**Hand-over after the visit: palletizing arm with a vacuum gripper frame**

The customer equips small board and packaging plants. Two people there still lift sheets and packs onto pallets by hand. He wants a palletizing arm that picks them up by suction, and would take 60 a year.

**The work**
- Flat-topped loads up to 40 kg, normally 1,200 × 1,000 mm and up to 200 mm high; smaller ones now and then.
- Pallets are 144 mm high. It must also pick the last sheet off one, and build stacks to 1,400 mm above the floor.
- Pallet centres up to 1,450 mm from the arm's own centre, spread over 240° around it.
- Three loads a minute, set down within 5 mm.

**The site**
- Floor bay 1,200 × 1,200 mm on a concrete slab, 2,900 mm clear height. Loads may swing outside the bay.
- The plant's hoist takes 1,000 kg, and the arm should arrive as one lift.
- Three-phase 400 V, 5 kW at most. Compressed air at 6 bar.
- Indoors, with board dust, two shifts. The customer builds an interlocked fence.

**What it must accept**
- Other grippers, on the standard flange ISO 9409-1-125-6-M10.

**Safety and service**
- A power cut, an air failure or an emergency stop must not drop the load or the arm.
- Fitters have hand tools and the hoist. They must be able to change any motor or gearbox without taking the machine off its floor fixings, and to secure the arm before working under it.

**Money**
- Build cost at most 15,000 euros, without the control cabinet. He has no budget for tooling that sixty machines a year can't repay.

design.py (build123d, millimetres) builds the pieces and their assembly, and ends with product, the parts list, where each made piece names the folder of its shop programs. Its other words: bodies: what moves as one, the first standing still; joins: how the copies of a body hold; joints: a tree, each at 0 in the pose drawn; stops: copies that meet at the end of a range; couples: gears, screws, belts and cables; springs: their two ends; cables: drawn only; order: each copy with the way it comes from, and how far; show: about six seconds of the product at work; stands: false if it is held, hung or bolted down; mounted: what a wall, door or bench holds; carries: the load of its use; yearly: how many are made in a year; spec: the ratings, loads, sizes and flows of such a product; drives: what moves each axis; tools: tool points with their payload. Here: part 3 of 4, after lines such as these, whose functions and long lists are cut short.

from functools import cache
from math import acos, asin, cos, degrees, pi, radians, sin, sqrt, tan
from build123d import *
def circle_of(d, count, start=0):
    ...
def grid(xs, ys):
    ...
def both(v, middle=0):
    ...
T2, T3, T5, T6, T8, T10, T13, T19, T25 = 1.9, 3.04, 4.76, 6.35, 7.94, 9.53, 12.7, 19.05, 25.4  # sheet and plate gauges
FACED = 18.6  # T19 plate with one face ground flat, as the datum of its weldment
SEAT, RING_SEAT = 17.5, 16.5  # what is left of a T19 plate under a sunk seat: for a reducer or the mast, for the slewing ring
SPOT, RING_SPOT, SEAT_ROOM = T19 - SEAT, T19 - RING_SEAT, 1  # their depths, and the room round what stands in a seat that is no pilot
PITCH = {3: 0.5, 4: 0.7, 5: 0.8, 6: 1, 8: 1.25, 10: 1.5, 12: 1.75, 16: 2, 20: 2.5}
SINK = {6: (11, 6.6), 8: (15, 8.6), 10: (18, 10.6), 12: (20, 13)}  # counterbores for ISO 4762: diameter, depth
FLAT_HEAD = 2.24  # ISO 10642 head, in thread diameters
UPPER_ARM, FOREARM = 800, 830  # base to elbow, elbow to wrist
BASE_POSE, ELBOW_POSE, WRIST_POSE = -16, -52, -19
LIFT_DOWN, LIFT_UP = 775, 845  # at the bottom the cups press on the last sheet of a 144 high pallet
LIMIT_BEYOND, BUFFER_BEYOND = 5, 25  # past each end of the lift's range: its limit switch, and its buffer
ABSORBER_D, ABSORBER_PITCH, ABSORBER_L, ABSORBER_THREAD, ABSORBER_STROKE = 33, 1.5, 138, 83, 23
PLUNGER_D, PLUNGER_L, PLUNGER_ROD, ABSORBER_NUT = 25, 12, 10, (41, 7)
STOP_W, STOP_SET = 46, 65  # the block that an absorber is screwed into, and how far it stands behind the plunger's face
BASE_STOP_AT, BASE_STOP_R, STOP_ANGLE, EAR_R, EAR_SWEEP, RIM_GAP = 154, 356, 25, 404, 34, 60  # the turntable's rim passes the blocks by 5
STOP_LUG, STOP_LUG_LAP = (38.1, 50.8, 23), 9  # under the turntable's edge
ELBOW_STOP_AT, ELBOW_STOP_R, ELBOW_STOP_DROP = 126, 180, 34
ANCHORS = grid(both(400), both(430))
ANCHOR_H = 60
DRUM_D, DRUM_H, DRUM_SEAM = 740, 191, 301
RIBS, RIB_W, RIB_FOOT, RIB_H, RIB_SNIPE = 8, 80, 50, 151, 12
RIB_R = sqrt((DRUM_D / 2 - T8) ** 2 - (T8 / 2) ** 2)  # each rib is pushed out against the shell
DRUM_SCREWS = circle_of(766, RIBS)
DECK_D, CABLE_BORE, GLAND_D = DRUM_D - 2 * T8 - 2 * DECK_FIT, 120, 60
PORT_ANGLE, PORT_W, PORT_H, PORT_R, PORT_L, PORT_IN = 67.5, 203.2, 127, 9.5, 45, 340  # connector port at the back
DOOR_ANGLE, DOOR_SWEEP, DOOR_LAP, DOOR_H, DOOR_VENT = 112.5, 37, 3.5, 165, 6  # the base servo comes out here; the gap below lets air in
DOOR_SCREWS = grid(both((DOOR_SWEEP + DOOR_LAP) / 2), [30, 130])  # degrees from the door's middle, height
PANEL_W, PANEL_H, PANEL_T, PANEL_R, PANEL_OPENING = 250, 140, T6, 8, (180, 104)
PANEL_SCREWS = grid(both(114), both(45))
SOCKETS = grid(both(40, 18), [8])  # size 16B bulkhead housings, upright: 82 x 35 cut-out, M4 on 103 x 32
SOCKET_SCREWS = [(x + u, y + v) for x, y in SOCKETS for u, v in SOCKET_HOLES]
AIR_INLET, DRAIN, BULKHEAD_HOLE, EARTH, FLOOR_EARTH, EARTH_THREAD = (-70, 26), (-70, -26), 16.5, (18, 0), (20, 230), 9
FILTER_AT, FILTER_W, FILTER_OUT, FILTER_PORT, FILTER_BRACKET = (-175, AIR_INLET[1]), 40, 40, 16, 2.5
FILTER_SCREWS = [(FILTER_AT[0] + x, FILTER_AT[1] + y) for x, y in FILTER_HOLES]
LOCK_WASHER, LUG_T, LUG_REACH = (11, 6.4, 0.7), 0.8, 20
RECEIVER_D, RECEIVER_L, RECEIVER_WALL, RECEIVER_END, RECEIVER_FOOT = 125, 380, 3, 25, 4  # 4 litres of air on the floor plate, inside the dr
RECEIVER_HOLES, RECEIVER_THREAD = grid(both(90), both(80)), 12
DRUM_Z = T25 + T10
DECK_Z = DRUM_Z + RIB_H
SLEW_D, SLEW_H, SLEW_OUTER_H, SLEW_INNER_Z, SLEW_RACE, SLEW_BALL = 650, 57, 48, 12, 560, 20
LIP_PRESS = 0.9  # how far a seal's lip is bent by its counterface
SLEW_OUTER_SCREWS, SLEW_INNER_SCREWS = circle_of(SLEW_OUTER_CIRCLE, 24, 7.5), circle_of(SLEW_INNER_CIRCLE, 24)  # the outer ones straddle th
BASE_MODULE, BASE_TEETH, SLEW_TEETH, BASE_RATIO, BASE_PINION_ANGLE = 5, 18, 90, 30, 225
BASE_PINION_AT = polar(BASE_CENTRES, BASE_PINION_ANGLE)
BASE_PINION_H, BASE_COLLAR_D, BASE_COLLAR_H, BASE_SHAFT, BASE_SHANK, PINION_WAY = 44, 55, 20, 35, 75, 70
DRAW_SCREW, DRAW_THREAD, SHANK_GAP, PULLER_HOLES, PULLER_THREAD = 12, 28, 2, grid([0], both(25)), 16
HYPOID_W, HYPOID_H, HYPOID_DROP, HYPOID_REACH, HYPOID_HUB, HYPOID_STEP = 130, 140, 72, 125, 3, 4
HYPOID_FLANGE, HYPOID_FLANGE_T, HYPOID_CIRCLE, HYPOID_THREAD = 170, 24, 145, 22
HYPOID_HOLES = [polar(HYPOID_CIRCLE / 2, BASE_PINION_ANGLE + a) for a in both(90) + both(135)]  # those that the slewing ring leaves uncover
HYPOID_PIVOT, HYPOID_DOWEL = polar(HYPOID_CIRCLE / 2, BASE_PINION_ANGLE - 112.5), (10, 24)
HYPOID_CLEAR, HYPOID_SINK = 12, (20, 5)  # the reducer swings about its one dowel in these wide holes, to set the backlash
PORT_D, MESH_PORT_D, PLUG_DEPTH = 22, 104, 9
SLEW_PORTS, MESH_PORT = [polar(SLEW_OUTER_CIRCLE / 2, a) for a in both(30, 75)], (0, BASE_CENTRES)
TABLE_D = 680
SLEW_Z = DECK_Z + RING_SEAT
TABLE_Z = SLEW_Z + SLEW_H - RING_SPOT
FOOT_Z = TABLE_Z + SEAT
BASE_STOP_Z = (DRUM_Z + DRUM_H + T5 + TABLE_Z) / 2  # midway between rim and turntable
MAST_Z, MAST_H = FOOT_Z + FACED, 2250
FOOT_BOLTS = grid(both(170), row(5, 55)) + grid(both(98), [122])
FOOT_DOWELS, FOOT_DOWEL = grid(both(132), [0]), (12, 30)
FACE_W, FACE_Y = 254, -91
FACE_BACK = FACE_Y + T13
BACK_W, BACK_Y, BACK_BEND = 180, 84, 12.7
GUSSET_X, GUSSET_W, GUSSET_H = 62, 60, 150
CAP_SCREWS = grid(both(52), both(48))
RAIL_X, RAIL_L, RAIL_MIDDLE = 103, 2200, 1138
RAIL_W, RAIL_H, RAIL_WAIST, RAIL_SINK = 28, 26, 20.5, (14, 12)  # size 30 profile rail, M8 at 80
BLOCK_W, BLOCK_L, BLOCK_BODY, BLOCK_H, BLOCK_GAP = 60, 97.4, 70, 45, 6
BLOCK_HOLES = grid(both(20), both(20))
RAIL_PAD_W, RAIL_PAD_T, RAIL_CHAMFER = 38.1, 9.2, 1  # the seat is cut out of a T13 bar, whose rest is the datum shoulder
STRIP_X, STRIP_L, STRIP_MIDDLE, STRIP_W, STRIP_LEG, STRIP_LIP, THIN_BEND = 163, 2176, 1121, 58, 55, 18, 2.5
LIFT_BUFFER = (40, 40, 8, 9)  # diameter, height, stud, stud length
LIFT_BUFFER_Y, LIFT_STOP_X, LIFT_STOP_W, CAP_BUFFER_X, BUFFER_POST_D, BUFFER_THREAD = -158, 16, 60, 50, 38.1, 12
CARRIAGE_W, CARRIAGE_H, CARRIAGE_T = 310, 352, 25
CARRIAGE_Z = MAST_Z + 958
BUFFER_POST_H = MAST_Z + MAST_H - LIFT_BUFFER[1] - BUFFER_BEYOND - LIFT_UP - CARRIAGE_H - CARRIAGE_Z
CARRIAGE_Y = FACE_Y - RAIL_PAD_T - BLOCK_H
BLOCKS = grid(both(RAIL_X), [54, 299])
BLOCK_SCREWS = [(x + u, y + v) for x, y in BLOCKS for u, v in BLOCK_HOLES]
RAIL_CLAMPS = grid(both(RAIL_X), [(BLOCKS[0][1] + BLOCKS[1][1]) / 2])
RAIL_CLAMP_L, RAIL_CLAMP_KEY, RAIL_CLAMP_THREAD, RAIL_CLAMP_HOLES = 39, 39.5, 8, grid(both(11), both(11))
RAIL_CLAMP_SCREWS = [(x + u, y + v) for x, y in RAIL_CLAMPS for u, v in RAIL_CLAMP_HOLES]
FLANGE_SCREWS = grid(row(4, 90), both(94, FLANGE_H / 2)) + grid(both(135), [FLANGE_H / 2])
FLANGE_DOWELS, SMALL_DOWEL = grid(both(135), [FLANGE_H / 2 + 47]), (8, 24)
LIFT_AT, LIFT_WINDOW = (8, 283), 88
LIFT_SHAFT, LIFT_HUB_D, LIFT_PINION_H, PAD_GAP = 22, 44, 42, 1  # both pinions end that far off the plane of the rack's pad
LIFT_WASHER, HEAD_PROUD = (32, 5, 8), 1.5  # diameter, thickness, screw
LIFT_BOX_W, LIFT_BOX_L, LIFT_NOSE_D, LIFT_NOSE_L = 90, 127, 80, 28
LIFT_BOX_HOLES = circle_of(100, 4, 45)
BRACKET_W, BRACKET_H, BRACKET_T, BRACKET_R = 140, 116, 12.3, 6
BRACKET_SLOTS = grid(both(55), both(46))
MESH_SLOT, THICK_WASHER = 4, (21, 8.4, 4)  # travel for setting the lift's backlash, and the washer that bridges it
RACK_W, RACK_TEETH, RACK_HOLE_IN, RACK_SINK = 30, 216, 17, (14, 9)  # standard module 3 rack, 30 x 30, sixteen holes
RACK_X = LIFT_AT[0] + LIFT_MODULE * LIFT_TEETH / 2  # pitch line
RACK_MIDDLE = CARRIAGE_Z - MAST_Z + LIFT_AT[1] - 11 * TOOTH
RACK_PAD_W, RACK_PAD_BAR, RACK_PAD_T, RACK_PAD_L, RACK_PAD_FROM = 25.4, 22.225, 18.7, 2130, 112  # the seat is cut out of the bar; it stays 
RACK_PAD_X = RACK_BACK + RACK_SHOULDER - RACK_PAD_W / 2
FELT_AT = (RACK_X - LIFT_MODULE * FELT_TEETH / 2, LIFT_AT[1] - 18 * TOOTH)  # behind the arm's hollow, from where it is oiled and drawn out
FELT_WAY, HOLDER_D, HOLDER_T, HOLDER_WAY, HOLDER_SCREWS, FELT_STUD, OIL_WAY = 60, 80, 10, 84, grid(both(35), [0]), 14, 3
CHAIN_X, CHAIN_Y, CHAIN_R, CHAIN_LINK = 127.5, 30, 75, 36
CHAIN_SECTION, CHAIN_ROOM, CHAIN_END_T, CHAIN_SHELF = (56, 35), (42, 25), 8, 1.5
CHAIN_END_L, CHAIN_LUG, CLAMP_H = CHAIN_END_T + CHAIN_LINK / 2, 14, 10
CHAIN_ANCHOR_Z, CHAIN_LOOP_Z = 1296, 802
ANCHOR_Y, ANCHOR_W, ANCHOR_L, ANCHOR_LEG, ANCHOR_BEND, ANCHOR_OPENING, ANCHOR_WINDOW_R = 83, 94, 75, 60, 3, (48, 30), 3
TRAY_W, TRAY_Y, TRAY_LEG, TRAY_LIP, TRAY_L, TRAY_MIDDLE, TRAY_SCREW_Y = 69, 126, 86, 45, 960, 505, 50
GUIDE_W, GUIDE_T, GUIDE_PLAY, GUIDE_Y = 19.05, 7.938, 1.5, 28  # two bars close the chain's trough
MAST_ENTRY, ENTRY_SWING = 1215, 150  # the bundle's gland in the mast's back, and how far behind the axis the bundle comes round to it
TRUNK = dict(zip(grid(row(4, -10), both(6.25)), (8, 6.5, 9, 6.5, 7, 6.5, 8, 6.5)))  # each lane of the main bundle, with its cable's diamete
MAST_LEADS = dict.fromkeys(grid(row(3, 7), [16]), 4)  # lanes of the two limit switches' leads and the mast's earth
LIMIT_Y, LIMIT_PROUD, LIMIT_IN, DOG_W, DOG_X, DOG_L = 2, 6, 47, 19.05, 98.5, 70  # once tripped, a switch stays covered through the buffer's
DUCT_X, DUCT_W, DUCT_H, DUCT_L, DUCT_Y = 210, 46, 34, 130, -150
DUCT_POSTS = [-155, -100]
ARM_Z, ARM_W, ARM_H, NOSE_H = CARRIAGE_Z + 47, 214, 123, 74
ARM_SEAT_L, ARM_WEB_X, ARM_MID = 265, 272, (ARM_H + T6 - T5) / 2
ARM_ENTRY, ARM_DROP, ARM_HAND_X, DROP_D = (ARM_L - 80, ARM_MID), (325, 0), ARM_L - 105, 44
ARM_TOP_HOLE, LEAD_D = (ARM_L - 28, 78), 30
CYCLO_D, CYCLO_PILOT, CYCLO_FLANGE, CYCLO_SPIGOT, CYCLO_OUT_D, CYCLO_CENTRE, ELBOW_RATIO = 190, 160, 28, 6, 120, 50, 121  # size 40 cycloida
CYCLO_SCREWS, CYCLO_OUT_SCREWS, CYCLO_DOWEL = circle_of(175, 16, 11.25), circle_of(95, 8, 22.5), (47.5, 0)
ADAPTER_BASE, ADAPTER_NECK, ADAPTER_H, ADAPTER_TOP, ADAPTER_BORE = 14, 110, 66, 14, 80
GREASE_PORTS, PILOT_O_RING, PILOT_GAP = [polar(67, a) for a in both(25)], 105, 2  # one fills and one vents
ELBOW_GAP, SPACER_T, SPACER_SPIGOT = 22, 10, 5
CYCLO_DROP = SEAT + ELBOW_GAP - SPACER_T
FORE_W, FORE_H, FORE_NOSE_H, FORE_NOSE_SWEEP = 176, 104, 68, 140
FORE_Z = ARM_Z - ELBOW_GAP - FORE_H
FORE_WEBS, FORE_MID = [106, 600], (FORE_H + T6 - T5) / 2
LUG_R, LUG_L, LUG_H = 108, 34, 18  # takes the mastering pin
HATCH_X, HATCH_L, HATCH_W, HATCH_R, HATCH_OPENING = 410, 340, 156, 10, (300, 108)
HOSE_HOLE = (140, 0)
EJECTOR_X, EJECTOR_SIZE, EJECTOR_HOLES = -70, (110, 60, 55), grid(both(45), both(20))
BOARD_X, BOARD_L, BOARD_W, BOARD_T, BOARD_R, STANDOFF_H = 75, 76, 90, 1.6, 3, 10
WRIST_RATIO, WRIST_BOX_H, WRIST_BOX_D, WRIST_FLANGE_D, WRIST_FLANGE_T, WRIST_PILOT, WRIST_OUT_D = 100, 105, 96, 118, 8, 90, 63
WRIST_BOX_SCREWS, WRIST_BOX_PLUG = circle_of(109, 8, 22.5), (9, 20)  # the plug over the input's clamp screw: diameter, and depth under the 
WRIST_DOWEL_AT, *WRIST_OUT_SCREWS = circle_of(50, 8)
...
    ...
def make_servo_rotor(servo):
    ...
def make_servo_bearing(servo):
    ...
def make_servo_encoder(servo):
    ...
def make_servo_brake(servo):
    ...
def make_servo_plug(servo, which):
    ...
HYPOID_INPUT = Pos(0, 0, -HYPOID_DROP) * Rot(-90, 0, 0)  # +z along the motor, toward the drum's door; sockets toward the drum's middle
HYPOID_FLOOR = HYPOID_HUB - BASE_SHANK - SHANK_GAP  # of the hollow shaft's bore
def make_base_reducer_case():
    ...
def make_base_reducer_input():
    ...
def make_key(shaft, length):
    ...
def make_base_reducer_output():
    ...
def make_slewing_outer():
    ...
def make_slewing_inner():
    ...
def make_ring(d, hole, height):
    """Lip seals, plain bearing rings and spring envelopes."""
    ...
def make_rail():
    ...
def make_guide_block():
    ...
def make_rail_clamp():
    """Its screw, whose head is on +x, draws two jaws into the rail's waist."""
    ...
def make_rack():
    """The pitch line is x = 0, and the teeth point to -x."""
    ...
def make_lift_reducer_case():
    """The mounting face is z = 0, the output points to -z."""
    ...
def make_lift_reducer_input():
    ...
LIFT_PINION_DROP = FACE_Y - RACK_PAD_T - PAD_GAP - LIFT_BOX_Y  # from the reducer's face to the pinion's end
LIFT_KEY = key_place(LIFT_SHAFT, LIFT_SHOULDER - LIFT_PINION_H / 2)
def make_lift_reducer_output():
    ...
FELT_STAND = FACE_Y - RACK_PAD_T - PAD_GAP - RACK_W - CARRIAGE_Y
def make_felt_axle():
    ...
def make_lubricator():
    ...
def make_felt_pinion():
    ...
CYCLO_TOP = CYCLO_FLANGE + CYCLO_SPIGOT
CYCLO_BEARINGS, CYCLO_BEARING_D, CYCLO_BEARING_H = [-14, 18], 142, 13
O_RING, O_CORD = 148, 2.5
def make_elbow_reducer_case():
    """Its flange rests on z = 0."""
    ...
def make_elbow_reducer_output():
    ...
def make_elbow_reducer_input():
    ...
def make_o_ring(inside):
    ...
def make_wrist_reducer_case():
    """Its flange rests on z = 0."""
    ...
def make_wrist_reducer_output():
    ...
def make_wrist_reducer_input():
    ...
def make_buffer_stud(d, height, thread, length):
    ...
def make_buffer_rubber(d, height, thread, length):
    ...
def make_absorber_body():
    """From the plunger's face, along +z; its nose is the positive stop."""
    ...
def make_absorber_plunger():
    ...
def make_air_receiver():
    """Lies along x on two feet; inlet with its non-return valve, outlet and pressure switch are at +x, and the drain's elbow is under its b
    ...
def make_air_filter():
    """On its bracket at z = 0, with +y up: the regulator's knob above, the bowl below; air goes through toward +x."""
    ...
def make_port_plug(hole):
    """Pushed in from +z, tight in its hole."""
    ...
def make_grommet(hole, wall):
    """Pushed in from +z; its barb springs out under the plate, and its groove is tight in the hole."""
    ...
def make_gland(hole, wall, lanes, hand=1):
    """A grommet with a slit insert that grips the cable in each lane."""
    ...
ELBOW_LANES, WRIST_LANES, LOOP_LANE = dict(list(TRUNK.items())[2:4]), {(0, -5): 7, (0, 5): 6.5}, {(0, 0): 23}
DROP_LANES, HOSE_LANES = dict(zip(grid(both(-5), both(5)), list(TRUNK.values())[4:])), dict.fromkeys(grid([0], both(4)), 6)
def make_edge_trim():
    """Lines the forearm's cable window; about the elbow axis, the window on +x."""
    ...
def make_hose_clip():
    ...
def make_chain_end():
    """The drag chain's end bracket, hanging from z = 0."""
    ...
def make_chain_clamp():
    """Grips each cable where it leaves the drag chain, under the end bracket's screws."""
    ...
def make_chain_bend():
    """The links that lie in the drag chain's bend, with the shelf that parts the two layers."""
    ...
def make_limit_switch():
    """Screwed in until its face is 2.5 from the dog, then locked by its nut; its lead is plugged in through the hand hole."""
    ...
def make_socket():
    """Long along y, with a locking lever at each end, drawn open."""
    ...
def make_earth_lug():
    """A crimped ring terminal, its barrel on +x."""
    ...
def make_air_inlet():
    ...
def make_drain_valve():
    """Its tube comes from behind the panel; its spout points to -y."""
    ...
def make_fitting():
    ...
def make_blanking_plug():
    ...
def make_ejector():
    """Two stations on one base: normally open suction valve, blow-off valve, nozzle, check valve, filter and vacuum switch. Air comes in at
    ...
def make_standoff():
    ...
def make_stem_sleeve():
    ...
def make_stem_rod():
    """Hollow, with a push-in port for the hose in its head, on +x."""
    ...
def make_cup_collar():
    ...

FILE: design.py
def make_cup():
    """A bag cup with a scalloped lip."""
    neck, lip, top = CUP_NECK / 2, CUP_D / 2, CUP_TOP
    with BuildPart() as cup:
        revolve(profile((2.5, top), (neck - 4, top), (neck, top - 4), (neck, top - 12), (neck - 2, top - 14), (lip, top - CUP_H + 2), (lip, top - CUP_H),
                        (CUP_SEAL / 2, top - CUP_H), (neck - 7, top - 15), (2.5, top - 10)), Axis.Z)
        blind(on(top, circle_of(CUP_D + 8, CUP_LOBES)), 12, CUP_H)
    return cup.part


# ---- Screws, nuts and pins
@cache
def make_screw(standard, d, length):
    with BuildPart() as screw:
        disc(d, -length, 0)
        chamfer(rims(screw, d, -length), min(0.6, 0.12 * d))
        if standard == "ISO4017":
            hexagon(1.5 * d, 0, 0.625 * d)
            return screw.part
        if standard == "ISO4762":
            head, top = {3: 5.5, 4: 7, 5: 8.5, 6: 10, 8: 13, 10: 16, 12: 18}[d], d
            disc(head, 0, top)
            chamfer(rims(screw, head, top), 0.1 * d)
        elif standard == "ISO7380":
            head, top = {3: 5.7, 4: 7.6, 5: 9.5, 6: 10.5, 8: 14, 10: 17.5}[d], 0.55 * d
            revolve(profile((0, 0), (head / 2, 0), (head / 2, 0.1 * d), (0.42 * head, 0.32 * d), (0.42 * d, top), (0, top)), Axis.Z)
        else:
            head, top = FLAT_HEAD * d, 0
            revolve(profile((0, 0), (head / 2, 0), (d / 2, (d - head) / 2), (0, (d - head) / 2)), Axis.Z)
        socket = ({3: 2.5, 4: 3, 5: 4, 6: 5, 8: 6, 10: 8, 12: 10} if standard == "ISO4762" else {3: 2, 4: 2.5, 5: 3, 6: 4, 8: 5, 10: 6, 12: 8})[d]
        with BuildSketch(Plane.XY.offset(top)):
            RegularPolygon(socket / 2, 6, major_radius=False)
        extrude(amount=-(0.55 if standard == "ISO4762" else 0.38) * d, mode=Mode.SUBTRACT)
    return screw.part


@cache
def make_nut(d, across, height):
    with BuildPart() as nut:
        hexagon(across, 0, height)
        edge = across / 2 / cos(radians(30))
        drop = (edge - across / 2) * tan(radians(30))
        revolve(profile((d / 2, 0), (across / 2, 0), (edge + 0.1, drop), (edge + 0.1, height - drop), (across / 2, height), (d / 2, height)), Axis.Z, mode=Mode.INTERSECT)
    return nut.part


def make_pin(d, length):
    with BuildPart() as pin:
        disc(d, 0, length)
        chamfer(pin.edges().filter_by(GeomType.CIRCLE), 0.1 * d)
    return pin.part


def make_diamond_pin(d, length):
    """The second pin of a pair that lies along x: its free half bears only across that line."""
    with BuildPart() as pin:
        add(make_pin(d, length))
        with BuildSketch(Plane.XY.offset(length / 2)):
            Circle(d)
            Polygon((0.35 * d, 0), (0, 0.7 * d), (-0.35 * d, 0), (0, -0.7 * d), align=None, mode=Mode.SUBTRACT)
        extrude(amount=length, mode=Mode.SUBTRACT)
    return pin.part


# ================================================================ Where things stand
def within(frame, places):
    return [frame * place for place in places]


def absorber_places(middle, at, r, half_width, z, foot):
    """The two absorbers of an axis, either side of the sector that it may not enter; foot is the way to what their blocks are welded on."""
    return [Rot(0, 0, middle + side * (180 - at)) * Plane((r, side * (ABSORBER_STROKE / 2 - half_width), z), (0, 0, foot), (0, -side, 0)).location for side in (-1, 1)]


UPRIGHT = Rot(90, 0, 0)  # a flat piece stood up, its +z toward -y
MAST = Rot(0, 0, BASE_POSE)
PORT = Rot(0, 0, PORT_ANGLE + 90) * Pos(0, -PORT_IN, DRUM_Z + RIB_H / 2) * UPRIGHT
PANEL = PORT * Pos(0, 0, PORT_L + T10)
DOOR = Rot(0, 0, DOOR_ANGLE) * Pos(0, 0, DRUM_Z)
BASE_DRIVE = Pos(*BASE_PINION_AT, DECK_Z + SPOT)
BASE_OUT = BASE_DRIVE * Rot(0, 0, BASE_PINION_ANGLE)
BASE_IN = BASE_DRIVE * HYPOID_INPUT
BASE_PINION = BASE_OUT * Pos(0, 0, HYPOID_HUB)
BASE_SERVO = BASE_IN * Pos(0, 0, HYPOID_REACH)
BASE_ABSORBERS = absorber_places(STOP_ANGLE, BASE_STOP_AT, BASE_STOP_R, STOP_LUG[1] / 2, BASE_STOP_Z, -1)
TABLE_LUG = MAST * Rot(0, 0, STOP_ANGLE + 180) * Pos((TABLE_D + STOP_LUG[0]) / 2 - STOP_LUG_LAP, 0, TABLE_Z) * FLIP
PORT_PLUGS = within(MAST, on(TABLE_Z + T19, SLEW_PORTS) + on(MAST_Z + MAST_H + T10, [(0, 0)]))
FACE = MAST * Pos(0, FACE_Y, MAST_Z) * UPRIGHT
BACK = MAST * Pos(0, BACK_Y, MAST_Z) * UPRIGHT
EARTH_POINTS = [PANEL * Pos(*EARTH, 0) * FLIP * Rot(0, 0, 90), Pos(*FLOOR_EARTH, T25), BACK * BACK_EARTH_HOLE * Pos(0, 0, -T8) * FLIP * Rot(0, 0, 90)]
CAP = MAST * Pos(0, 0, MAST_Z + MAST_H)
STRIPS = [MAST * Plane((side * STRIP_X, FACE_BACK + T2, MAST_Z + STRIP_MIDDLE), (0, -1, 0), (-side, 0, 0)).location for side in (-1, 1)]
TRAY = MAST * Pos(BACK_W / 2, TRAY_Y, MAST_Z + TRAY_MIDDLE) * UPRIGHT
GUIDES = [MAST * Pos(BACK_W / 2, 0, MAST_Z + TRAY_MIDDLE) * place for place in (
    Pos(GUIDE_W / 2, CHAIN_Y - CHAIN_R - CHAIN_SECTION[1] / 2 - GUIDE_PLAY - GUIDE_T / 2), Pos(GUIDE_T / 2, GUIDE_Y) * Rot(0, 0, 90))]
ANCHOR = MAST * Pos(BACK_W / 2, ANCHOR_Y, CHAIN_ANCHOR_Z)
LIFT_ABSORBER = MAST * Plane((LIFT_STOP_X, LIFT_BUFFER_Y, CARRIAGE_Z - LIFT_DOWN - BUFFER_BEYOND), (0, 1, 0), (0, 0, -1)).location
BUFFER_POST = CAP * Pos(CAP_BUFFER_X, LIFT_BUFFER_Y, 0) * FLIP
TOP_BUFFER = BUFFER_POST * Pos(0, 0, BUFFER_POST_H)
CARRIAGE = MAST * Pos(0, CARRIAGE_Y, CARRIAGE_Z) * UPRIGHT
FLANGE = CARRIAGE * Pos(0, 0, CARRIAGE_T)
BRACKET = FLANGE * Pos(*LIFT_AT, 0)
LIFT_DRIVE = BRACKET * Pos(0, 0, BRACKET_T)
LIFT_IN = LIFT_DRIVE * Rot(0, 0, -90)
LIFT_PINION = LIFT_DRIVE * Pos(0, 0, -LIFT_PINION_DROP)
LIFT_SERVO = LIFT_IN * Pos(0, 0, LIFT_BOX_L)
HOLDER = CARRIAGE * Pos(*FELT_AT, 0)
FELT = HOLDER * FLIP
CHAIN_ARM = MAST * Pos(0, 0, CARRIAGE_Z - T10)
CHAIN_ENDS = [ANCHOR * Pos(*ANCHOR_WINDOW, 0), CHAIN_ARM * Pos(CHAIN_X, CHAIN_Y - CHAIN_R) * Rot(0, 0, 180)]
CHAIN_CLAMPS = [CHAIN_ENDS[0] * Pos(0, 0, T3), CHAIN_ENDS[1] * Pos(0, 0, T10 + CLAMP_H) * Rot(0, 180, 0)]
DUCT = MAST * Pos(DUCT_X, DUCT_Y, CARRIAGE_Z + POST_H)

ARM = MAST * Pos(0, -UPPER_ARM, ARM_Z) * Rot(0, 0, 90)
ELBOW_ABSORBERS = within(ARM, absorber_places(0, ELBOW_STOP_AT, ELBOW_STOP_R, FORE_W / 2, -ELBOW_STOP_DROP, 1))
ABSORBERS = [*BASE_ABSORBERS, *ELBOW_ABSORBERS, LIFT_ABSORBER]
CYCLO = ARM * Pos(0, 0, SEAT)
ADAPTER = CYCLO * Pos(0, 0, CYCLO_FLANGE)
ELBOW_SERVO = ADAPTER * Pos(0, 0, ADAPTER_H)
FORE = ARM * Rot(0, 0, ELBOW_POSE) * Pos(-FOREARM, 0, FORE_Z - ARM_Z)
ELBOW_OUT = FORE * Pos(FOREARM, 0, FORE_H) * Rot(0, 0, 180)  # on the forearm's top
FORE_GLANDS = [FORE * Pos(x + T5, 0, FORE_MID) * Rot(0, -90, 0) for x in FORE_WEBS]
HATCH = FORE * Pos(HATCH_X, 0, -T3)
WRIST_DRIVE = FORE * Pos(0, 0, SEAT)
WRIST_SERVO = WRIST_DRIVE * Pos(0, 0, WRIST_BOX_H)
WRIST_TURN = Rot(0, 0, WRIST_POSE)
TOOL = FORE * Pos(0, 0, TOOL_Z - FORE_Z) * WRIST_TURN
HUB = TOOL * Pos(0, 0, TOOL_T)
MANIFOLDS = [TOOL * Rot(0, 0, a) * Pos(MANIFOLD_X, 0, -T10 - MANIFOLD_T) for a in (0, 180)]
SPARE_OUTLET = 3  # each manifold feeds five cups, which lie crosswise over the whole frame, so that either zone alone holds the load level
PLUGGED = [manifold * MANIFOLD_OUTLETS[SPARE_OUTLET] for manifold in MANIFOLDS]
ZONE_PORTS = [MANIFOLD_INLET, *MANIFOLD_OUTLETS[:SPARE_OUTLET], *MANIFOLD_OUTLETS[SPARE_OUTLET + 1:]]
FITTINGS = [manifold * port for manifold in MANIFOLDS for port in ZONE_PORTS]
STEMS = [TOOL * Pos(x, y, CUP_BAR_Z) * Rot(0, 0, (0 if x > 0 else 180) if abs(y) > CUP_BARS[2] else (90 if y < 0 else -90)) for x, y in CUPS]
LARGE_SERVOS = [BASE_SERVO, ELBOW_SERVO]


def servo_bearings(servo, place):
    _, start, end = servo_room(servo)
    return [place * Pos(0, 0, start - 10), place * Pos(0, 0, end)]


def servo_screws(servo, place):
    return within(place, on(servo["flange"], servo_holes(servo)))


# Each set of screws: standard, thread, length, and the places of the heads' bearing faces.
# All but the earth screws go in with medium threadlocker, which the joins don't list
CAP_HEAD, BUTTON, FLAT, HEX = "ISO4762", "ISO7380", "ISO10642", "ISO4017"
SCREWS = {
    "Drum screw": (BUTTON, 10, 25, on(DRUM_Z, DRUM_SCREWS)),
    "Receiver screw": (CAP_HEAD, 6, 14, within(RECEIVER, on(RECEIVER_FOOT, RECEIVER_HOLES))),
    "Panel screw": (CAP_HEAD, 6, 14, within(PANEL, on(PANEL_T, PANEL_SCREWS))),
    "Door screw": (BUTTON, 6, 10, within(DOOR, radial(DRUM_D / 2 + T3, DOOR_SCREWS, 0))),
    "Socket screw": (CAP_HEAD, 4, 10, within(PANEL, on(PANEL_T + 4, SOCKET_SCREWS))),
    "Filter screw": (BUTTON, 5, 8, within(PANEL, on(PANEL_T + FILTER_BRACKET, FILTER_SCREWS))),
    "Earth screw": (HEX, 6, 8, [place * Pos(0, 0, LOCK_WASHER[2] + LUG_T) for place in EARTH_POINTS]),
    "Base servo screw": (CAP_HEAD, 8, 25, servo_screws(SERVO_130, BASE_SERVO)),
    "Base reducer screw": (CAP_HEAD, 10, 30, on(DECK_Z + T19 - HYPOID_SINK[1], DECK_DRIVE_HOLES)),
    "Base pinion screw": (CAP_HEAD, DRAW_SCREW, 150, [BASE_PINION * Pos(0, 0, BASE_PINION_TOP - SINK[DRAW_SCREW][1])]),
    "Slewing screw": (CAP_HEAD, 12, 50, on(SLEW_Z + SLEW_OUTER_H - SINK[12][1], SLEW_OUTER_SCREWS)),
    "Turntable screw": (FLAT, 12, 40, within(MAST, on(TABLE_Z + T19, SLEW_INNER_SCREWS))),
    "Foot bolt": (HEX, 16, 35, within(MAST, on(MAST_Z, FOOT_BOLTS))),
    "Rail screw": (CAP_HEAD, 8, 35, within(FACE, on(RAIL_PAD_T + RAIL_H - RAIL_SINK[1], FACE_RAIL_HOLES))),
    "Rack screw": (CAP_HEAD, 8, 50, within(FACE, on(RACK_PAD_T + RACK_W - RACK_SINK[1], FACE_RACK_HOLES))),
    "Cap screw": (BUTTON, 10, 20, within(CAP, on(T10, CAP_SCREWS))),
    "Strip screw": (BUTTON, 5, 10, within(FACE, on(-T13 - T2, FACE_STRIP_HOLES, FLIP))),
    "Tray screw": (BUTTON, 5, 10, [BACK * p * Pos(0, 0, T2) for p in BACK_TRAY_HOLES]),
    "Mast cover screw": (BUTTON, 5, 10, [BACK * p * Pos(0, 0, T3) for p in BACK_COVER_HOLES]),
    "Chain anchor screw": (BUTTON, 6, 10, [BACK * p * Pos(0, 0, T3) for p in BACK_ANCHOR_HOLES]),
    "Fixed chain screw": (CAP_HEAD, 5, 20, within(ANCHOR, on(T3 + CLAMP_H, ANCHOR_CHAIN_HOLES))),
    "Moving chain screw": (CAP_HEAD, 5, 25, within(CHAIN_ARM, on(T10 + CLAMP_H, CHAIN_ARM_CHAIN_HOLES))),
    "Block screw": (CAP_HEAD, 8, 25, within(FLANGE, on(-SINK[8][1], BLOCK_SCREWS))),
    "Rail clamp screw": (CAP_HEAD, 6, 25, within(FLANGE, on(-SINK[6][1], RAIL_CLAMP_SCREWS))),
    "Flange screw": (CAP_HEAD, 10, 30, within(FLANGE, on(FACED - SINK[10][1], FLANGE_SCREWS))),
    "Bracket screw": (CAP_HEAD, 8, 35, within(LIFT_DRIVE, on(THICK_WASHER[2], BRACKET_SLOTS))),
    "Lift reducer screw": (FLAT, 6, 25, within(BRACKET, on(0, LIFT_BOX_HOLES, FLIP))),
    "Lift servo screw": (CAP_HEAD, 6, 20, servo_screws(SERVO_80, LIFT_SERVO)),
    "Lift pinion screw": (FLAT, 8, 25, [LIFT_PINION * FLIP * Pos(0, 0, LIFT_WASHER[1] + HEAD_PROUD)]),
    "Chain arm screw": (CAP_HEAD, 8, 25, within(CHAIN_ARM, on(0, CHAIN_ARM_HOLES, FLIP))),
    "Duct post screw": (CAP_HEAD, 8, 25, within(CHAIN_ARM, on(0, grid([DUCT_X], DUCT_POSTS), FLIP))),
    "Duct screw": (BUTTON, 8, 16, within(DUCT, on(T2, [(0, y - DUCT_Y) for y in DUCT_POSTS]))),
    "Elbow reducer screw": (CAP_HEAD, 8, 60, within(ADAPTER, on(ADAPTER_BASE, CYCLO_SCREWS))),
    "Elbow servo screw": (CAP_HEAD, 8, 25, servo_screws(SERVO_130, ELBOW_SERVO)),
    "Holder screw": (CAP_HEAD, 5, 20, within(HOLDER, on(HOLDER_H, HOLDER_SCREWS))),
    "Arm cover screw": (BUTTON, 5, 10, within(ARM, on(-T3, ARM_COVER_HOLES, FLIP))),
    "Elbow output screw": (CAP_HEAD, 12, 45, within(ELBOW_OUT, on(-T19, CYCLO_OUT_SCREWS, FLIP))),
    "Cover screw": (BUTTON, 5, 10, within(FORE, on(-T3, FLOOR_SCREWS, FLIP))),
    "Ejector screw": (BUTTON, 5, 10, within(HATCH, on(0, HATCH_EJECTOR_HOLES, FLIP))),
    "Standoff screw": (BUTTON, 3, 8, within(HATCH, on(0, HATCH_BOARD_HOLES, FLIP))),
    "Board screw": (BUTTON, 3, 6, within(HATCH, on(T3 + STANDOFF_H + BOARD_T, HATCH_BOARD_HOLES))),
    "Wrist reducer screw": (CAP_HEAD, 5, 20, within(WRIST_DRIVE, on(WRIST_FLANGE_T, WRIST_BOX_SCREWS))),
    "Wrist servo screw": (CAP_HEAD, 5, 20, servo_screws(SERVO_60, WRIST_SERVO)),
    "Wrist output screw": (CAP_HEAD, 6, 35, within(HUB, on(HUB_RECESS, WRIST_OUT_SCREWS, FLIP))),
    "Tool plate screw": (CAP_HEAD, 6, 20, within(TOOL, on(SINK[6][1], HUB_SCREWS, FLIP))),
    "Frame screw": (CAP_HEAD, 10, 20, within(TOOL, on(-T10, TOOL_SCREWS, FLIP))),
    "Upper post screw": (FLAT, 8, 25, within(TOOL, on(0, POSTS))),
    "Lower post screw": (CAP_HEAD, 8, 30, within(TOOL, on(CROSS_BAR_Z, POSTS, FLIP))),
    "Bar screw": (FLAT, 8, 25, within(TOOL, on(CROSS_BAR_Z + BAR_T, grid(CROSS_BARS, CUP_BARS)))),
    "Clip screw": (BUTTON, 5, 16, [TOOL * Pos(CLIP_X, 0, CLIP_SIZE[2])]),
    "Manifold screw": (CAP_HEAD, 5, 25, within(TOOL, on(-T10 - MANIFOLD_T, FRAME_MANIFOLD_HOLES, FLIP))),
}


def many(piece, places):
    return [place * piece for place in places]


def screws(name):
    *size, places = SCREWS[name]
    return many(make_screw(*size), places)


if __name__ == "__main__":
    assembly = Compound(children=[
        Pos(0, 0, 0) * make_floor_plate(),  # Floor plate-1
        *many(make_pin(16, ANCHOR_H), on(0, ANCHORS)),  # Anchor stud
        *many(make_nut(16, 24, 14.8), on(T25, ANCHORS)),  # Anchor nut
        RECEIVER * make_air_receiver(),  # Air receiver-1
        Pos(0, 0, T25) * make_foot_ring(),  # Foot ring-1
        Pos(0, 0, DRUM_Z) * Rot(0, 0, DRUM_SEAM) * make_drum_shell(),  # Drum shell-1
        *many(make_drum_rib(), [Rot(0, 0, 360 * k / RIBS) * Pos(RIB_R, T8 / 2, DRUM_Z) * UPRIGHT for k in range(RIBS)]),  # Drum rib
        Pos(0, 0, DECK_Z) * make_deck(),  # Deck-1
        Pos(0, 0, DRUM_Z + DRUM_H) * make_drum_rim(),  # Drum rim-1
        PORT * make_port_tube(),  # Port tube-1
        PORT * Pos(0, 0, PORT_L) * make_port_flange(),  # Port flange-1
        PANEL * make_connector_panel(),  # Connector panel-1
        *many(make_socket(), within(PANEL, on(PANEL_T, SOCKETS))),  # Cabinet socket
        PANEL * Pos(*AIR_INLET, PANEL_T) * make_air_inlet(),  # Air inlet-1
        PANEL * Pos(*AIR_INLET, -8) * make_nut(16, 24, 8),  # Air inlet nut-1
        PANEL * Pos(*DRAIN, PANEL_T) * make_drain_valve(),  # Drain valve-1
        PANEL * Pos(*DRAIN, -8) * make_nut(16, 24, 8),  # Drain valve nut-1
        PANEL * Pos(*FILTER_AT, PANEL_T) * make_air_filter(),  # Air filter-1
        DOOR * Rot(0, 0, -DOOR_HALF) * make_drum_door(),  # Drum door-1
        Rot(0, 0, PORT_ANGLE + 90) * Pos(0, 0, DECK_Z) * make_gland(GLAND_D, T19, TRUNK | MAST_LEADS, -1),  # Deck cable gland-1
        *many(make_ring(*LOCK_WASHER), EARTH_POINTS),  # Earth lock washer
        *many(make_earth_lug(), [place * Pos(0, 0, LOCK_WASHER[2]) for place in EARTH_POINTS]),  # Earth lug
        BASE_DRIVE * make_base_reducer_case(),  # Base reducer case-1
        BASE_IN * make_base_reducer_input(),  # Base reducer input-1
        BASE_OUT * make_base_reducer_output(),  # Base reducer output-1
        BASE_DRIVE * Pos(*HYPOID_PIVOT, -HYPOID_DOWEL[1] / 2) * make_pin(*HYPOID_DOWEL),  # Deck dowel-1
        BASE_PINION * BASE_KEY * make_key(BASE_SHAFT, BASE_KEY_L),  # Base key-1
        BASE_PINION * make_base_pinion(),  # Base pinion-1
        *many(make_servo_housing(SERVO_130), LARGE_SERVOS),  # Large servo housing
        *many(make_servo_stator(SERVO_130), LARGE_SERVOS),  # Large servo stator
        *many(make_servo_rotor(SERVO_130), LARGE_SERVOS),  # Large servo rotor
        *many(make_servo_bearing(SERVO_130), [p for s in LARGE_SERVOS for p in servo_bearings(SERVO_130, s)]),  # Large servo bearing
        *many(make_servo_encoder(SERVO_130), LARGE_SERVOS),  # Large servo encoder
        *many(make_servo_plug(SERVO_130, 0), LARGE_SERVOS),  # Large servo power plug
        *many(make_servo_plug(SERVO_130, 1), LARGE_SERVOS),  # Large servo signal plug
        *many(make_stop_block(), [place * Pos(0, 0, STOP_SET) for place in BASE_ABSORBERS]),  # Stop block
        *many(make_absorber_body(), ABSORBERS),  # Shock absorber body
        *many(make_absorber_plunger(), ABSORBERS),  # Shock absorber plunger
        *many(make_nut(ABSORBER_D, *ABSORBER_NUT), [place * Pos(0, 0, STOP_SET + T25) for place in ABSORBERS]),  # Absorber nut
        Pos(0, 0, SLEW_Z) * make_slewing_outer(),  # Slewing outer ring-1
        MAST * Pos(0, 0, SLEW_Z) * make_slewing_inner(),  # Slewing inner ring-1
        Pos(0, 0, SLEW_Z + SLEW_OUTER_H) * make_ring(SLEW_RACE + 10, SLEW_RACE - 1 - 2 * LIP_PRESS, 4),  # Slewing upper seal-1
        Pos(0, 0, SLEW_Z + SLEW_INNER_Z + LIP_PRESS - 5) * make_ring(SLEW_RACE + 1, SLEW_RACE - 14, 5),  # Slewing lower seal-1
        MAST * Pos(0, 0, TABLE_Z) * make_turntable(),  # Turntable-1
        TABLE_LUG * make_stop_lug(),  # Stop lug-1
        *many(make_port_plug(PORT_D), PORT_PLUGS),  # Port plug
        MAST * Pos(*MESH_PORT, TABLE_Z + T19) * make_port_plug(MESH_PORT_D),  # Mesh port plug-1
        MAST * Pos(*FOOT_DOWELS[0], FOOT_Z - FOOT_DOWEL[1] / 2) * make_pin(*FOOT_DOWEL),  # Foot dowel-1
        MAST * Pos(*FOOT_DOWELS[1], FOOT_Z - FOOT_DOWEL[1] / 2) * make_diamond_pin(*FOOT_DOWEL),  # Foot diamond pin-1
        MAST * Pos(0, 0, FOOT_Z) * make_mast_foot(),  # Mast foot-1
        FACE * Pos(0, 0, -T13) * make_mast_face(),  # Mast face-1
        BACK * make_mast_back(),  # Mast back-1
        CAP * Pos(0, 0, -T19) * make_mast_head(),  # Mast head-1
        *many(make_gusset(), [MAST * Pos(x - T8 / 2, BACK_Y, MAST_Z) * Rot(0, 0, 90) * UPRIGHT for x in both(GUSSET_X)]),  # Gusset
        *many(make_rail_pad(), within(FACE, on(0, grid(both(RAIL_X), [RAIL_MIDDLE])))),  # Rail pad
        FACE * Pos(RACK_PAD_X, RACK_PAD_FROM, 0) * make_rack_pad(),  # Rack pad-1
        LIFT_ABSORBER * Pos(0, 0, STOP_SET) * make_lift_stop(),  # Lift stop-1
        *many(make_rail(), within(FACE, on(RAIL_PAD_T, grid(both(RAIL_X), [RAIL_MIDDLE])))),  # Rail
        FACE * Pos(RACK_X, RACK_MIDDLE, RACK_PAD_T) * make_rack(),  # Rack-1
        CAP * make_mast_cap(),  # Mast cap-1
        BUFFER_POST * make_buffer_post(),  # Buffer post-1
        *many(make_hand_hole_cover(), within(BACK, BACK_HAND_HOLES)),  # Mast cover
        TOP_BUFFER * make_buffer_stud(*LIFT_BUFFER),  # Lift buffer stud-1
        TOP_BUFFER * make_buffer_rubber(*LIFT_BUFFER),  # Lift buffer rubber-1
        *many(make_side_strip(), STRIPS),  # Side strip
        TRAY * make_chain_tray(),  # Chain tray-1
        *many(make_chain_guide(), GUIDES),  # Chain guide
        ANCHOR * make_chain_anchor(),  # Chain anchor-1
        *many(make_chain_end(), CHAIN_ENDS),  # Drag chain end
        *many(make_chain_clamp(), CHAIN_CLAMPS),  # Chain cable clamp
        MAST * Plane((CHAIN_X, CHAIN_Y, CHAIN_LOOP_Z), (0, 1, 0), (-1, 0, 0)).location * make_chain_bend(),  # Drag chain bend-1
        BACK * Pos(0, MAST_ENTRY, T8) * FLIP * Rot(0, 0, -90) * make_gland(GLAND_D, T8, TRUNK, -1),  # Mast cable gland-1
        *many(make_limit_switch(), within(BACK, BACK_LIMIT_HOLES)),  # Limit switch
        *many(make_nut(12, 17, 4), within(BACK, BACK_LIMIT_HOLES)),  # Limit switch nut
        *many(make_guide_block(), [CARRIAGE * Pos(x, y, -BLOCK_H) * Rot(0, 0, 0 if y > CARRIAGE_H / 2 else 180) for x, y in BLOCKS]),  # Guide block
        *many(make_rail_clamp(), [CARRIAGE * Pos(x, y, -BLOCK_H) * Rot(0, 0, 0 if x > 0 else 180) for x, y in RAIL_CLAMPS]),  # Rail clamp
        CARRIAGE * make_carriage_plate(),  # Carriage plate-1
        FLANGE * Pos(*FLANGE_DOWELS[0], -SMALL_DOWEL[1] / 2) * make_pin(*SMALL_DOWEL),  # Flange dowel-1
        FLANGE * Pos(*FLANGE_DOWELS[1], -SMALL_DOWEL[1] / 2) * make_diamond_pin(*SMALL_DOWEL),  # Flange diamond pin-1
        HOLDER * make_felt_holder(),  # Felt holder-1
        HOLDER * Pos(0, 0, HOLDER_H) * make_lubricator(),  # Rack lubricator-1
        FELT * make_felt_axle(),  # Felt pinion axle-1
        CARRIAGE * Pos(*FELT_AT, -FELT_STAND - RACK_W) * make_felt_pinion(),  # Felt pinion-1
        BRACKET * make_lift_bracket(),  # Lift bracket-1
        *many(make_ring(*THICK_WASHER), within(LIFT_DRIVE, on(0, BRACKET_SLOTS))),  # Bracket washer
        LIFT_DRIVE * make_lift_reducer_case(),  # Lift reducer case-1
        LIFT_IN * make_lift_reducer_input(),  # Lift reducer input-1
        LIFT_DRIVE * make_lift_reducer_output(),  # Lift reducer output-1
        LIFT_DRIVE * LIFT_KEY * make_key(LIFT_SHAFT, LIFT_KEY_L),  # Lift key-1
        LIFT_PINION * make_lift_pinion(),  # Lift pinion-1
        LIFT_PINION * FLIP * make_lift_washer(),  # Lift washer-1
        LIFT_SERVO * make_servo_housing(SERVO_80),  # Lift servo housing-1
        LIFT_SERVO * make_servo_stator(SERVO_80),  # Lift servo stator-1
        LIFT_SERVO * make_servo_rotor(SERVO_80),  # Lift servo rotor-1
        *many(make_servo_bearing(SERVO_80), servo_bearings(SERVO_80, LIFT_SERVO)),  # Lift servo bearing
        LIFT_SERVO * make_servo_brake(SERVO_80),  # Lift servo brake-1
        LIFT_SERVO * make_servo_encoder(SERVO_80),  # Lift servo encoder-1
        LIFT_SERVO * make_servo_plug(SERVO_80, 0),  # Lift servo power plug-1
        LIFT_SERVO * make_servo_plug(SERVO_80, 1),  # Lift servo signal plug-1
        CHAIN_ARM * make_chain_arm(),  # Chain arm-1
        CHAIN_ARM * Pos(DOG_X + T6 / 2, LIMIT_Y, T10) * make_limit_dog(),  # Limit dog-1
        DUCT * make_cable_duct(),  # Cable duct-1
        FLANGE * make_arm_flange(),  # Arm flange-1
        ARM * make_arm_wall(),  # Arm wall-1
        ARM * make_elbow_seat(),  # Elbow seat-1
        ARM * make_arm_floor(),  # Arm floor-1
        ARM * Pos(0, 0, ARM_H - T5) * make_arm_top(),  # Arm top-1
        ARM * Pos(ARM_WEB_X, 0, ARM_MID) * Rot(0, 0, 90) * UPRIGHT * make_arm_web(),  # Arm web-1
        ARM * Pos(ARM_ENTRY[0], T5 - ARM_W / 2, ARM_ENTRY[1]) * UPRIGHT * Rot(0, 0, 90) * make_gland(GLAND_D, T5, TRUNK),  # Arm cable gland-1
        ARM * Pos(ARM_WEB_X + T5, 0, ARM_MID) * Rot(0, -90, 180) * make_gland(GLAND_D, T5, ELBOW_LANES, -1),  # Elbow cable gland-1

        ARM * Pos(*ARM_TOP_HOLE, ARM_H - T5) * make_grommet(LEAD_D, T5),  # Lead grommet-1
        ARM * Pos(*ARM_DROP, T6) * FLIP * make_gland(DROP_D, T6, DROP_LANES, -1),  # Drop grommet-1
        ARM * Pos(ARM_HAND_X, 0, -T3) * make_hand_hole_cover(),  # Arm cover-1
        CYCLO * make_elbow_reducer_case(),  # Elbow reducer case-1
        *many(make_ring(CYCLO_BEARING_D, CYCLO_OUT_D + 0.04, CYCLO_BEARING_H), [CYCLO * Pos(0, 0, z) for z in CYCLO_BEARINGS]),  # Elbow reducer bearing
        CYCLO * Pos(0, 0, -23) * make_ring(CYCLO_BEARING_D, CYCLO_OUT_D - 3 * LIP_PRESS, 8),  # Elbow reducer seal-1
        CYCLO * make_elbow_reducer_input(),  # Elbow reducer input-1
        ELBOW_OUT * Pos(0, 0, SPACER_T + CYCLO_DROP) * make_elbow_reducer_output(),  # Elbow reducer output-1
        CYCLO * Pos(0, 0, CYCLO_TOP - 0.87) * make_o_ring(O_RING),  # Adapter O-ring-1
        ADAPTER * make_motor_adapter(),  # Motor adapter-1
        ELBOW_SERVO * Pos(0, 0, -SERVO_130["pilot"][1] - PILOT_GAP / 2) * make_o_ring(PILOT_O_RING),  # Servo O-ring-1
        *many(make_blanking_plug(), within(ADAPTER, on(ADAPTER_BASE, GREASE_PORTS))),  # Grease plug
        *many(make_elbow_stop(), [place * Pos(0, 0, STOP_SET) for place in ELBOW_ABSORBERS]),  # Elbow stop
        ELBOW_OUT * make_elbow_spacer(),  # Elbow spacer-1
        ELBOW_OUT * Pos(*CYCLO_DOWEL, (SPACER_T - SPOT - SMALL_DOWEL[1]) / 2) * make_pin(*SMALL_DOWEL),  # Elbow dowel-1
        FORE * make_forearm_wall(),  # Forearm wall-1
        ELBOW_OUT * Pos(0, 0, -T19) * make_elbow_plate(),  # Elbow plate-1
        ELBOW_OUT * Pos(LUG_R, T13 / 2, 0) * UPRIGHT * make_elbow_lug(),  # Elbow lug-1
        FORE * make_wrist_seat(),  # Wrist seat-1
        FORE * make_forearm_floor(),  # Forearm floor-1
        FORE * Pos(0, 0, FORE_H - T5) * make_forearm_top(),  # Forearm top-1
        *many(make_forearm_web(), [FORE * Pos(x, 0, FORE_MID) * Rot(0, 0, 90) * UPRIGHT for x in FORE_WEBS]),  # Forearm web
        FORE * Pos(*HOSE_HOLE, T6) * FLIP * make_gland(LEAD_D, T6, HOSE_LANES),  # Hose grommet-1
        FORE_GLANDS[0] * make_gland(LEAD_D, T5, WRIST_LANES),  # Wrist cable gland-1
        FORE_GLANDS[1] * make_gland(LEAD_D, T5, LOOP_LANE),  # Forearm cable gland-1
        FORE * Pos(FOREARM, 0) * make_edge_trim(),  # Edge trim-1
        FORE * Pos(FOREARM, 0, -T3) * make_elbow_cover(),  # Elbow cover-1
        HATCH * make_hatch(),  # Hatch-1
        HATCH * Pos(EJECTOR_X, 0, T3) * make_ejector(),  # Ejector-1
        *many(make_standoff(), within(HATCH, on(T3, HATCH_BOARD_HOLES))),  # Standoff
        HATCH * Pos(BOARD_X, 0, T3 + STANDOFF_H) * make_tool_board(),  # Tool board-1
        WRIST_DRIVE * make_wrist_reducer_case(),  # Wrist reducer case-1
        WRIST_DRIVE * make_wrist_reducer_input(),  # Wrist reducer input-1
        WRIST_DRIVE * WRIST_TURN * make_wrist_reducer_output(),  # Wrist reducer output-1
        WRIST_SERVO * make_servo_housing(SERVO_60),  # Wrist servo housing-1
        WRIST_SERVO * make_servo_stator(SERVO_60),  # Wrist servo stator-1
        WRIST_SERVO * make_servo_rotor(SERVO_60),  # Wrist servo rotor-1
        *many(make_servo_bearing(SERVO_60), servo_bearings(SERVO_60, WRIST_SERVO)),  # Wrist servo bearing
        WRIST_SERVO * make_servo_encoder(SERVO_60),  # Wrist servo encoder-1
        WRIST_SERVO * make_servo_plug(SERVO_60, 0),  # Wrist servo power plug-1
        WRIST_SERVO * make_servo_plug(SERVO_60, 1),  # Wrist servo signal plug-1
        HUB * make_wrist_hub(),  # Wrist hub-1
        HUB * Pos(*WRIST_DOWEL_AT, HUB_TOP + WRIST_DOWEL_IN - WRIST_DOWEL[1]) * make_pin(*WRIST_DOWEL),  # Wrist dowel-1
        HUB * Pos(*HUB_DOWEL_AT, -HUB_DOWEL_IN) * make_pin(*SMALL_DOWEL),  # Hub dowel-1
        TOOL * make_tool_plate(),  # Tool plate-1
        TOOL * Pos(*TOOL_DOWEL_AT, -T10) * make_pin(*TOOL_DOWEL),  # Tool dowel-1
        TOOL * Pos(0, 0, -T10) * make_pilot_ring(),  # Pilot ring-1
        TOOL * Pos(0, 0, -T10) * make_upper_frame(),  # Upper frame-1
        *many(make_post(), within(TOOL, on(-T10 - POST_H, POSTS)) + within(CHAIN_ARM, on(T10, grid([DUCT_X], DUCT_POSTS)))),  # Post
        *many(make_cross_bar(), within(TOOL, on(CROSS_BAR_Z, grid(CROSS_BARS, [0]), Rot(0, 0, 90)))),  # Cross bar
        *many(make_cup_bar(), within(TOOL, on(CUP_BAR_Z, grid([0], CUP_BARS)))),  # Cup bar
        TOOL * Pos(CLIP_X, 0) * make_hose_clip(),  # Hose clip-1
        *many(make_manifold(), MANIFOLDS),  # Manifold
        *many(make_fitting(), FITTINGS),  # Push-in fitting
        *many(make_blanking_plug(), PLUGGED),  # Blanking plug
        *many(make_stem_sleeve(), STEMS),  # Stem sleeve
        *many(make_nut(16, 24, 8), [stem * Pos(0, 0, -8) for stem in STEMS]),  # Lower stem nut
        *many(make_nut(16, 24, 8), [stem * Pos(0, 0, BAR_T) for stem in STEMS]),  # Upper stem nut
        *many(make_ring(16, 13.2, STEM_SPRING), [stem * Pos(0, 0, STEM_BOTTOM - STEM_SPRING) for stem in STEMS]),  # Stem spring
        *many(make_stem_rod(), STEMS),  # Stem rod
        *many(make_cup_collar(), STEMS),  # Cup collar
        *many(make_cup(), STEMS),  # Suction cup
        *screws("Drum screw"),  # Drum screw
        *screws("Panel screw"),  # Panel screw
        *screws("Door screw"),  # Door screw
        *screws("Socket screw"),  # Socket screw
        *screws("Filter screw"),  # Filter screw
        *screws("Earth screw"),  # Earth screw
        *screws("Base servo screw"),  # Base servo screw
        *screws("Base reducer screw"),  # Base reducer screw
        *screws("Base pinion screw"),  # Base pinion screw
        *screws("Receiver screw"),  # Receiver screw
        *screws("Mast cover screw"),  # Mast cover screw
        *screws("Slewing screw"),  # Slewing screw
        *screws("Turntable screw"),  # Turntable screw
        *screws("Foot bolt"),  # Foot bolt
        *screws("Rail screw"),  # Rail screw
        *screws("Rack screw"),  # Rack screw
        *screws("Cap screw"),  # Cap screw
        *screws("Strip screw"),  # Strip screw
        *screws("Tray screw"),  # Tray screw
        *screws("Chain anchor screw"),  # Chain anchor screw
        *screws("Fixed chain screw"),  # Fixed chain screw
        *screws("Moving chain screw"),  # Moving chain screw
        *screws("Block screw"),  # Block screw
        *screws("Rail clamp screw"),  # Rail clamp screw
        *screws("Flange screw"),  # Flange screw
        *screws("Bracket screw"),  # Bracket screw
        *screws("Lift reducer screw"),  # Lift reducer screw
        *screws("Lift servo screw"),  # Lift servo screw
        *screws("Lift pinion screw"),  # Lift pinion screw
        *screws("Chain arm screw"),  # Chain arm screw
        *screws("Duct post screw"),  # Duct post screw
        *screws("Duct screw"),  # Duct screw
        *screws("Elbow reducer screw"),  # Elbow reducer screw
        *screws("Elbow servo screw"),  # Elbow servo screw
        *screws("Holder screw"),  # Holder screw
        *screws("Arm cover screw"),  # Arm cover screw
        *screws("Elbow output screw"),  # Elbow output screw
        *screws("Cover screw"),  # Cover screw
        *screws("Ejector screw"),  # Ejector screw
        *screws("Standoff screw"),  # Standoff screw
        *screws("Board screw"),  # Board screw
        *screws("Wrist reducer screw"),  # Wrist reducer screw
        *screws("Wrist servo screw"),  # Wrist servo screw
        *screws("Wrist output screw"),  # Wrist output screw
        *screws("Tool plate screw"),  # Tool plate screw
        *screws("Frame screw"),  # Frame screw
        *screws("Upper post screw"),  # Upper post screw
        *screws("Lower post screw"),  # Lower post screw
        *screws("Bar screw"),  # Bar screw
        *screws("Clip screw"),  # Clip screw
        *screws("Manifold screw"),  # Manifold screw
    ])


# ================================================================ The product
def point(frame, *p):
    return [round(v, 3) for v in (frame * Pos(*(p or (0, 0, 0)))).position]


def way(frame, *d):
    return [round(v, 6) for v in (frame * Pos(*(d or (0, 0, 1)))).position - frame.position]


COUNTS = {"Anchor stud": 4, "Anchor nut": 4, "Drum rib": RIBS, "Cabinet socket": 2, "Stop block": 2, "Port plug": len(PORT_PLUGS), "Mast cover": 3, "Gusset": 2,
          "Rail pad": 2, "Rail": 2, "Rail clamp": 2, "Side strip": 2, "Limit switch": 2, "Drag chain end": 2, "Chain guide": 2, "Guide block": 4,
          "Chain cable clamp": 2, "Bracket washer": 4, "Lift servo bearing": 2, "Wrist servo bearing": 2, "Elbow reducer bearing": 2, "Forearm web": 2, "Standoff": 4,
          "Cross bar": 3, "Cup bar": 4, "Manifold": 2, "Push-in fitting": len(FITTINGS), "Blanking plug": 2, "Earth lock washer": 3, "Earth lug": 3, "Limit switch nut": 2,
          "Elbow stop": 2, "Grease plug": 2, **dict.fromkeys(("Shock absorber body", "Shock absorber plunger", "Absorber nut"), len(ABSORBERS)),
          **dict.fromkeys(("Stem sleeve", "Lower stem nut", "Upper stem nut", "Stem spring", "Stem rod", "Cup collar", "Suction cup"), len(CUPS)),
          **{name: len(entry[3]) for name, entry in SCREWS.items()}}


def copies(names):
    """All copies of the pieces in a list with commas; a name with its number stands for itself."""
    return [c for n in names.split(", ") for c in ([n] if n[-1].isdigit() else [f"{n}-{k + 1}" for k in range(COUNTS.get(n, 1))])]


def large_servo(k):
    return f"Large servo housing-{k}, Large servo stator-{k}, Large servo bearing-{2 * k - 1}, Large servo bearing-{2 * k}, Large servo encoder-{k}, Large servo power plug-{k}, Large servo signal plug-{k}"


def small_servo(name):
    return ", ".join(f"{name} servo {part}" for part in ("housing", "stator", "bearing", "encoder", "power plug", "signal plug"))


FRAME_POSTS = ", ".join(f"Post-{k + 1}" for k in range(len(POSTS)))
CARRIAGE_POSTS = f"Post-{len(POSTS) + 1}, Post-{len(POSTS) + 2}"
YELLOW, GREY, BRIGHT, BLACK = "#d8ba10 paint", "#a6a59f paint", "aluminium", "black paint"
STEEL, ALUMINIUM = "mild steel S235", "aluminium 6061-T6"


def made(names, material, finish):
    return {n: {"folder": n.lower().replace(" ", "_"), "material": material, "finish": finish} for n in names.split(", ")}


def thread(place, d, length, pitch=None, male=False):
    return {"male": male, "d": d, "pitch": pitch or PITCH[d], "from": point(place), "to": point(place, 0, 0, -length)}


def threads(places, d, length):
    return [thread(place, d, length) for place in places]


def unit(name, parts):
    """The parts of one bought unit: material, finish, grams, and threads if it has any."""
    return {n: {"bought": name, "material": p[0], "finish": p[1], "grams": p[2], **({"threads": p[3]} if len(p) > 3 else {})} for n, p in parts.items()}


def servo_unit(prefix, name, finish, grams):
    parts = {"housing": ("aluminium", finish), "stator": ("electrical steel", "copper"), "rotor": ("steel", "steel"), "bearing": ("bearing steel", "ground steel"),
             "encoder": ("PA6", "black plastic"), "power plug": ("PA6", "black plastic"), "signal plug": ("PA6", "black plastic"), "brake": ("steel", "zinc steel")}
    return unit(name, {f"{prefix} servo {part}": (*look, g) for (part, look), g in zip(parts.items(), grams)})


def buffer_unit(prefix, d, height, m, length, grams):
    return unit(f"rubber buffer {d} x {height}, 70 Shore A, stud M{m} cut to {length}", {
        f"{prefix} buffer stud": ("zinc steel", "zinc steel", grams[0], [thread(Location(), m, length, male=True)]), f"{prefix} buffer rubber": ("rubber NR", "black rubber", grams[1])})


def motor_threads(servo, place, length):
    return threads(within(place, on(0, servo_holes(servo))), servo["holes"][1], length)


pieces = {
    **made("Floor plate, Turntable, Mast foot, Mast face, Mast back, Mast head, Gusset, Lift stop, Mast cap, Chain anchor, Chain tray, Chain guide, Connector panel, "
           "Stop lug, Buffer post", STEEL, GREY),
    **made("Foot ring, Drum shell, Drum door, Drum rib, Deck, Drum rim, Port tube, Port flange, Side strip, Chain arm, Cable duct, Arm flange, Arm wall, Elbow seat, Arm floor, Arm top, Arm web, "
           "Elbow spacer, Forearm wall, Elbow plate, Elbow lug, Wrist seat, Forearm floor, Forearm top, Forearm web, Elbow cover, Hatch, Stop block, Elbow stop, Limit dog", STEEL, YELLOW),
    **{n: {"folder": "hand_hole_cover", "material": STEEL, "finish": finish} for n, finish in (("Mast cover", GREY), ("Arm cover", YELLOW))},
    **made("Rail pad, Rack pad", STEEL, "#5c5250 paint"),
    **made("Base pinion, Lift pinion, Lift washer", "steel C45", "blackened steel"),
    **made("Carriage plate, Lift bracket, Wrist hub, Tool plate, Upper frame, Post, Cross bar, Cup bar, Manifold, Felt holder, Pilot ring", ALUMINIUM, BRIGHT),
    **made("Motor adapter", ALUMINIUM, BLACK),
    **made("Tool board", "FR4", "green plastic"),
    **servo_unit("Large", "AC servo motor 130 frame, 400 V, 1.5 kW, 7.2 N m, 2000 rpm, shaft seal, thermal protector, multi-turn absolute encoder", BLACK, (2100, 3000, 1900, 100, 200, 60, 40)),
    **servo_unit("Lift", "AC servo motor 80 frame, 400 V, 1 kW, 3.2 N m, 3000 rpm, 5 N m brake 24 V, thermal protector, multi-turn absolute encoder", "#45464a paint", (900, 1300, 800, 60, 130, 20, 15, 650)),
    **servo_unit("Wrist", "AC servo motor 60 frame, 400 V, 400 W, 1.3 N m, 3000 rpm, thermal protector, multi-turn absolute encoder", BLACK, (380, 480, 280, 30, 80, 3, 2)),
    **unit("right-angle hypoid gearbox with a keyed 35 mm hollow output shaft, 130 frame, 30 to 1, 220 N m", {
        "Base reducer case": ("aluminium", "#45464a paint", 6700, threads(on(0, HYPOID_HOLES), 10, HYPOID_THREAD) + motor_threads(SERVO_130, HYPOID_INPUT * Pos(0, 0, HYPOID_REACH), 14)),
        "Base reducer input": ("steel", "steel", 400),
        "Base reducer output": ("steel", "ground steel", 2800, threads([Pos(0, 0, HYPOID_FLOOR)], DRAW_SCREW, DRAW_THREAD))}),
    **unit("planetary gearbox, 90 frame, two stages, 20 to 1, 120 N m", {
        "Lift reducer case": ("steel", BRIGHT, 2500, threads(on(0, LIFT_BOX_HOLES, FLIP), 6, 15) + motor_threads(SERVO_80, Pos(0, 0, LIFT_BOX_L), 29)),
        "Lift reducer input": ("steel", "steel", 200),
        "Lift reducer output": ("steel", "ground steel", 1600, threads([Pos(0, 0, 1 - LIFT_PINION_DROP) * FLIP], LIFT_WASHER[2], 20))}),
    **unit("cycloidal reducer, size 40, 121 to 1, 412 N m, tilting moment 1666 N m", {
        "Elbow reducer case": ("steel", "blackened steel", 3700),
        "Elbow reducer bearing": ("bearing steel", "ground steel", 350),
        "Elbow reducer seal": ("rubber NBR", "black rubber", 40),
        "Elbow reducer input": ("steel", "steel", 400),
        "Elbow reducer output": ("steel", "blackened steel", 4800, threads(on(-CYCLO_DROP, CYCLO_OUT_SCREWS, FLIP), 12, 20))}),
    **unit("planetary gearbox with flange output on tapered roller bearings, size 90, 100 to 1, 110 N m, tilting moment 270 N m", {
        "Wrist reducer case": ("steel", BLACK, 2100, motor_threads(SERVO_60, Pos(0, 0, WRIST_BOX_H), 31)),
        "Wrist reducer input": ("steel", "steel", 140),
        "Wrist reducer output": ("steel", "ground steel", 1400, threads(on(-WRIST_DROP, WRIST_OUT_SCREWS, FLIP), 6, 12))}),
    **unit("four-point ball slewing bearing 650 x 57, internal gear module 5, 90 teeth", {
        "Slewing outer ring": ("alloy steel 42CrMo4", "blackened steel", 28000),
        "Slewing inner ring": ("alloy steel 42CrMo4", "blackened steel", 31000, threads(on(SLEW_H, SLEW_INNER_SCREWS), 12, SLEW_H - SLEW_INNER_Z)),
        "Slewing upper seal": ("rubber NBR", "black rubber", 60),
        "Slewing lower seal": ("rubber NBR", "black rubber", 60)}),
    **unit("profile rail and carriage 30, standard, 2200 long, 38.7 kN", {
        "Rail": ("bearing steel", "ground steel", 9830),
        "Guide block": ("bearing steel", "ground steel", 880, threads(on(BLOCK_H, BLOCK_HOLES), 8, 10))}),
    **unit("manual clamping element for a size 30 profile rail, 2 kN, with a hexagon socket screw", {
        "Rail clamp": ("steel", "nickel", 580, threads(on(BLOCK_H, RAIL_CLAMP_HOLES), 6, RAIL_CLAMP_THREAD))}),
    **unit("gear rack module 3, 30 x 30, 216 teeth, hardened and ground", {"Rack": ("steel C45", "blackened steel", 12400)}),
    **unit("felt lubricating pinion module 3, 17 teeth, on its hollow axle", {
        "Felt pinion": ("felt", "#8a2a22 plastic", 25),
        "Felt pinion axle": ("steel", "zinc steel", 50, [thread(Location(), 8, FELT_STUD, male=True)])}),
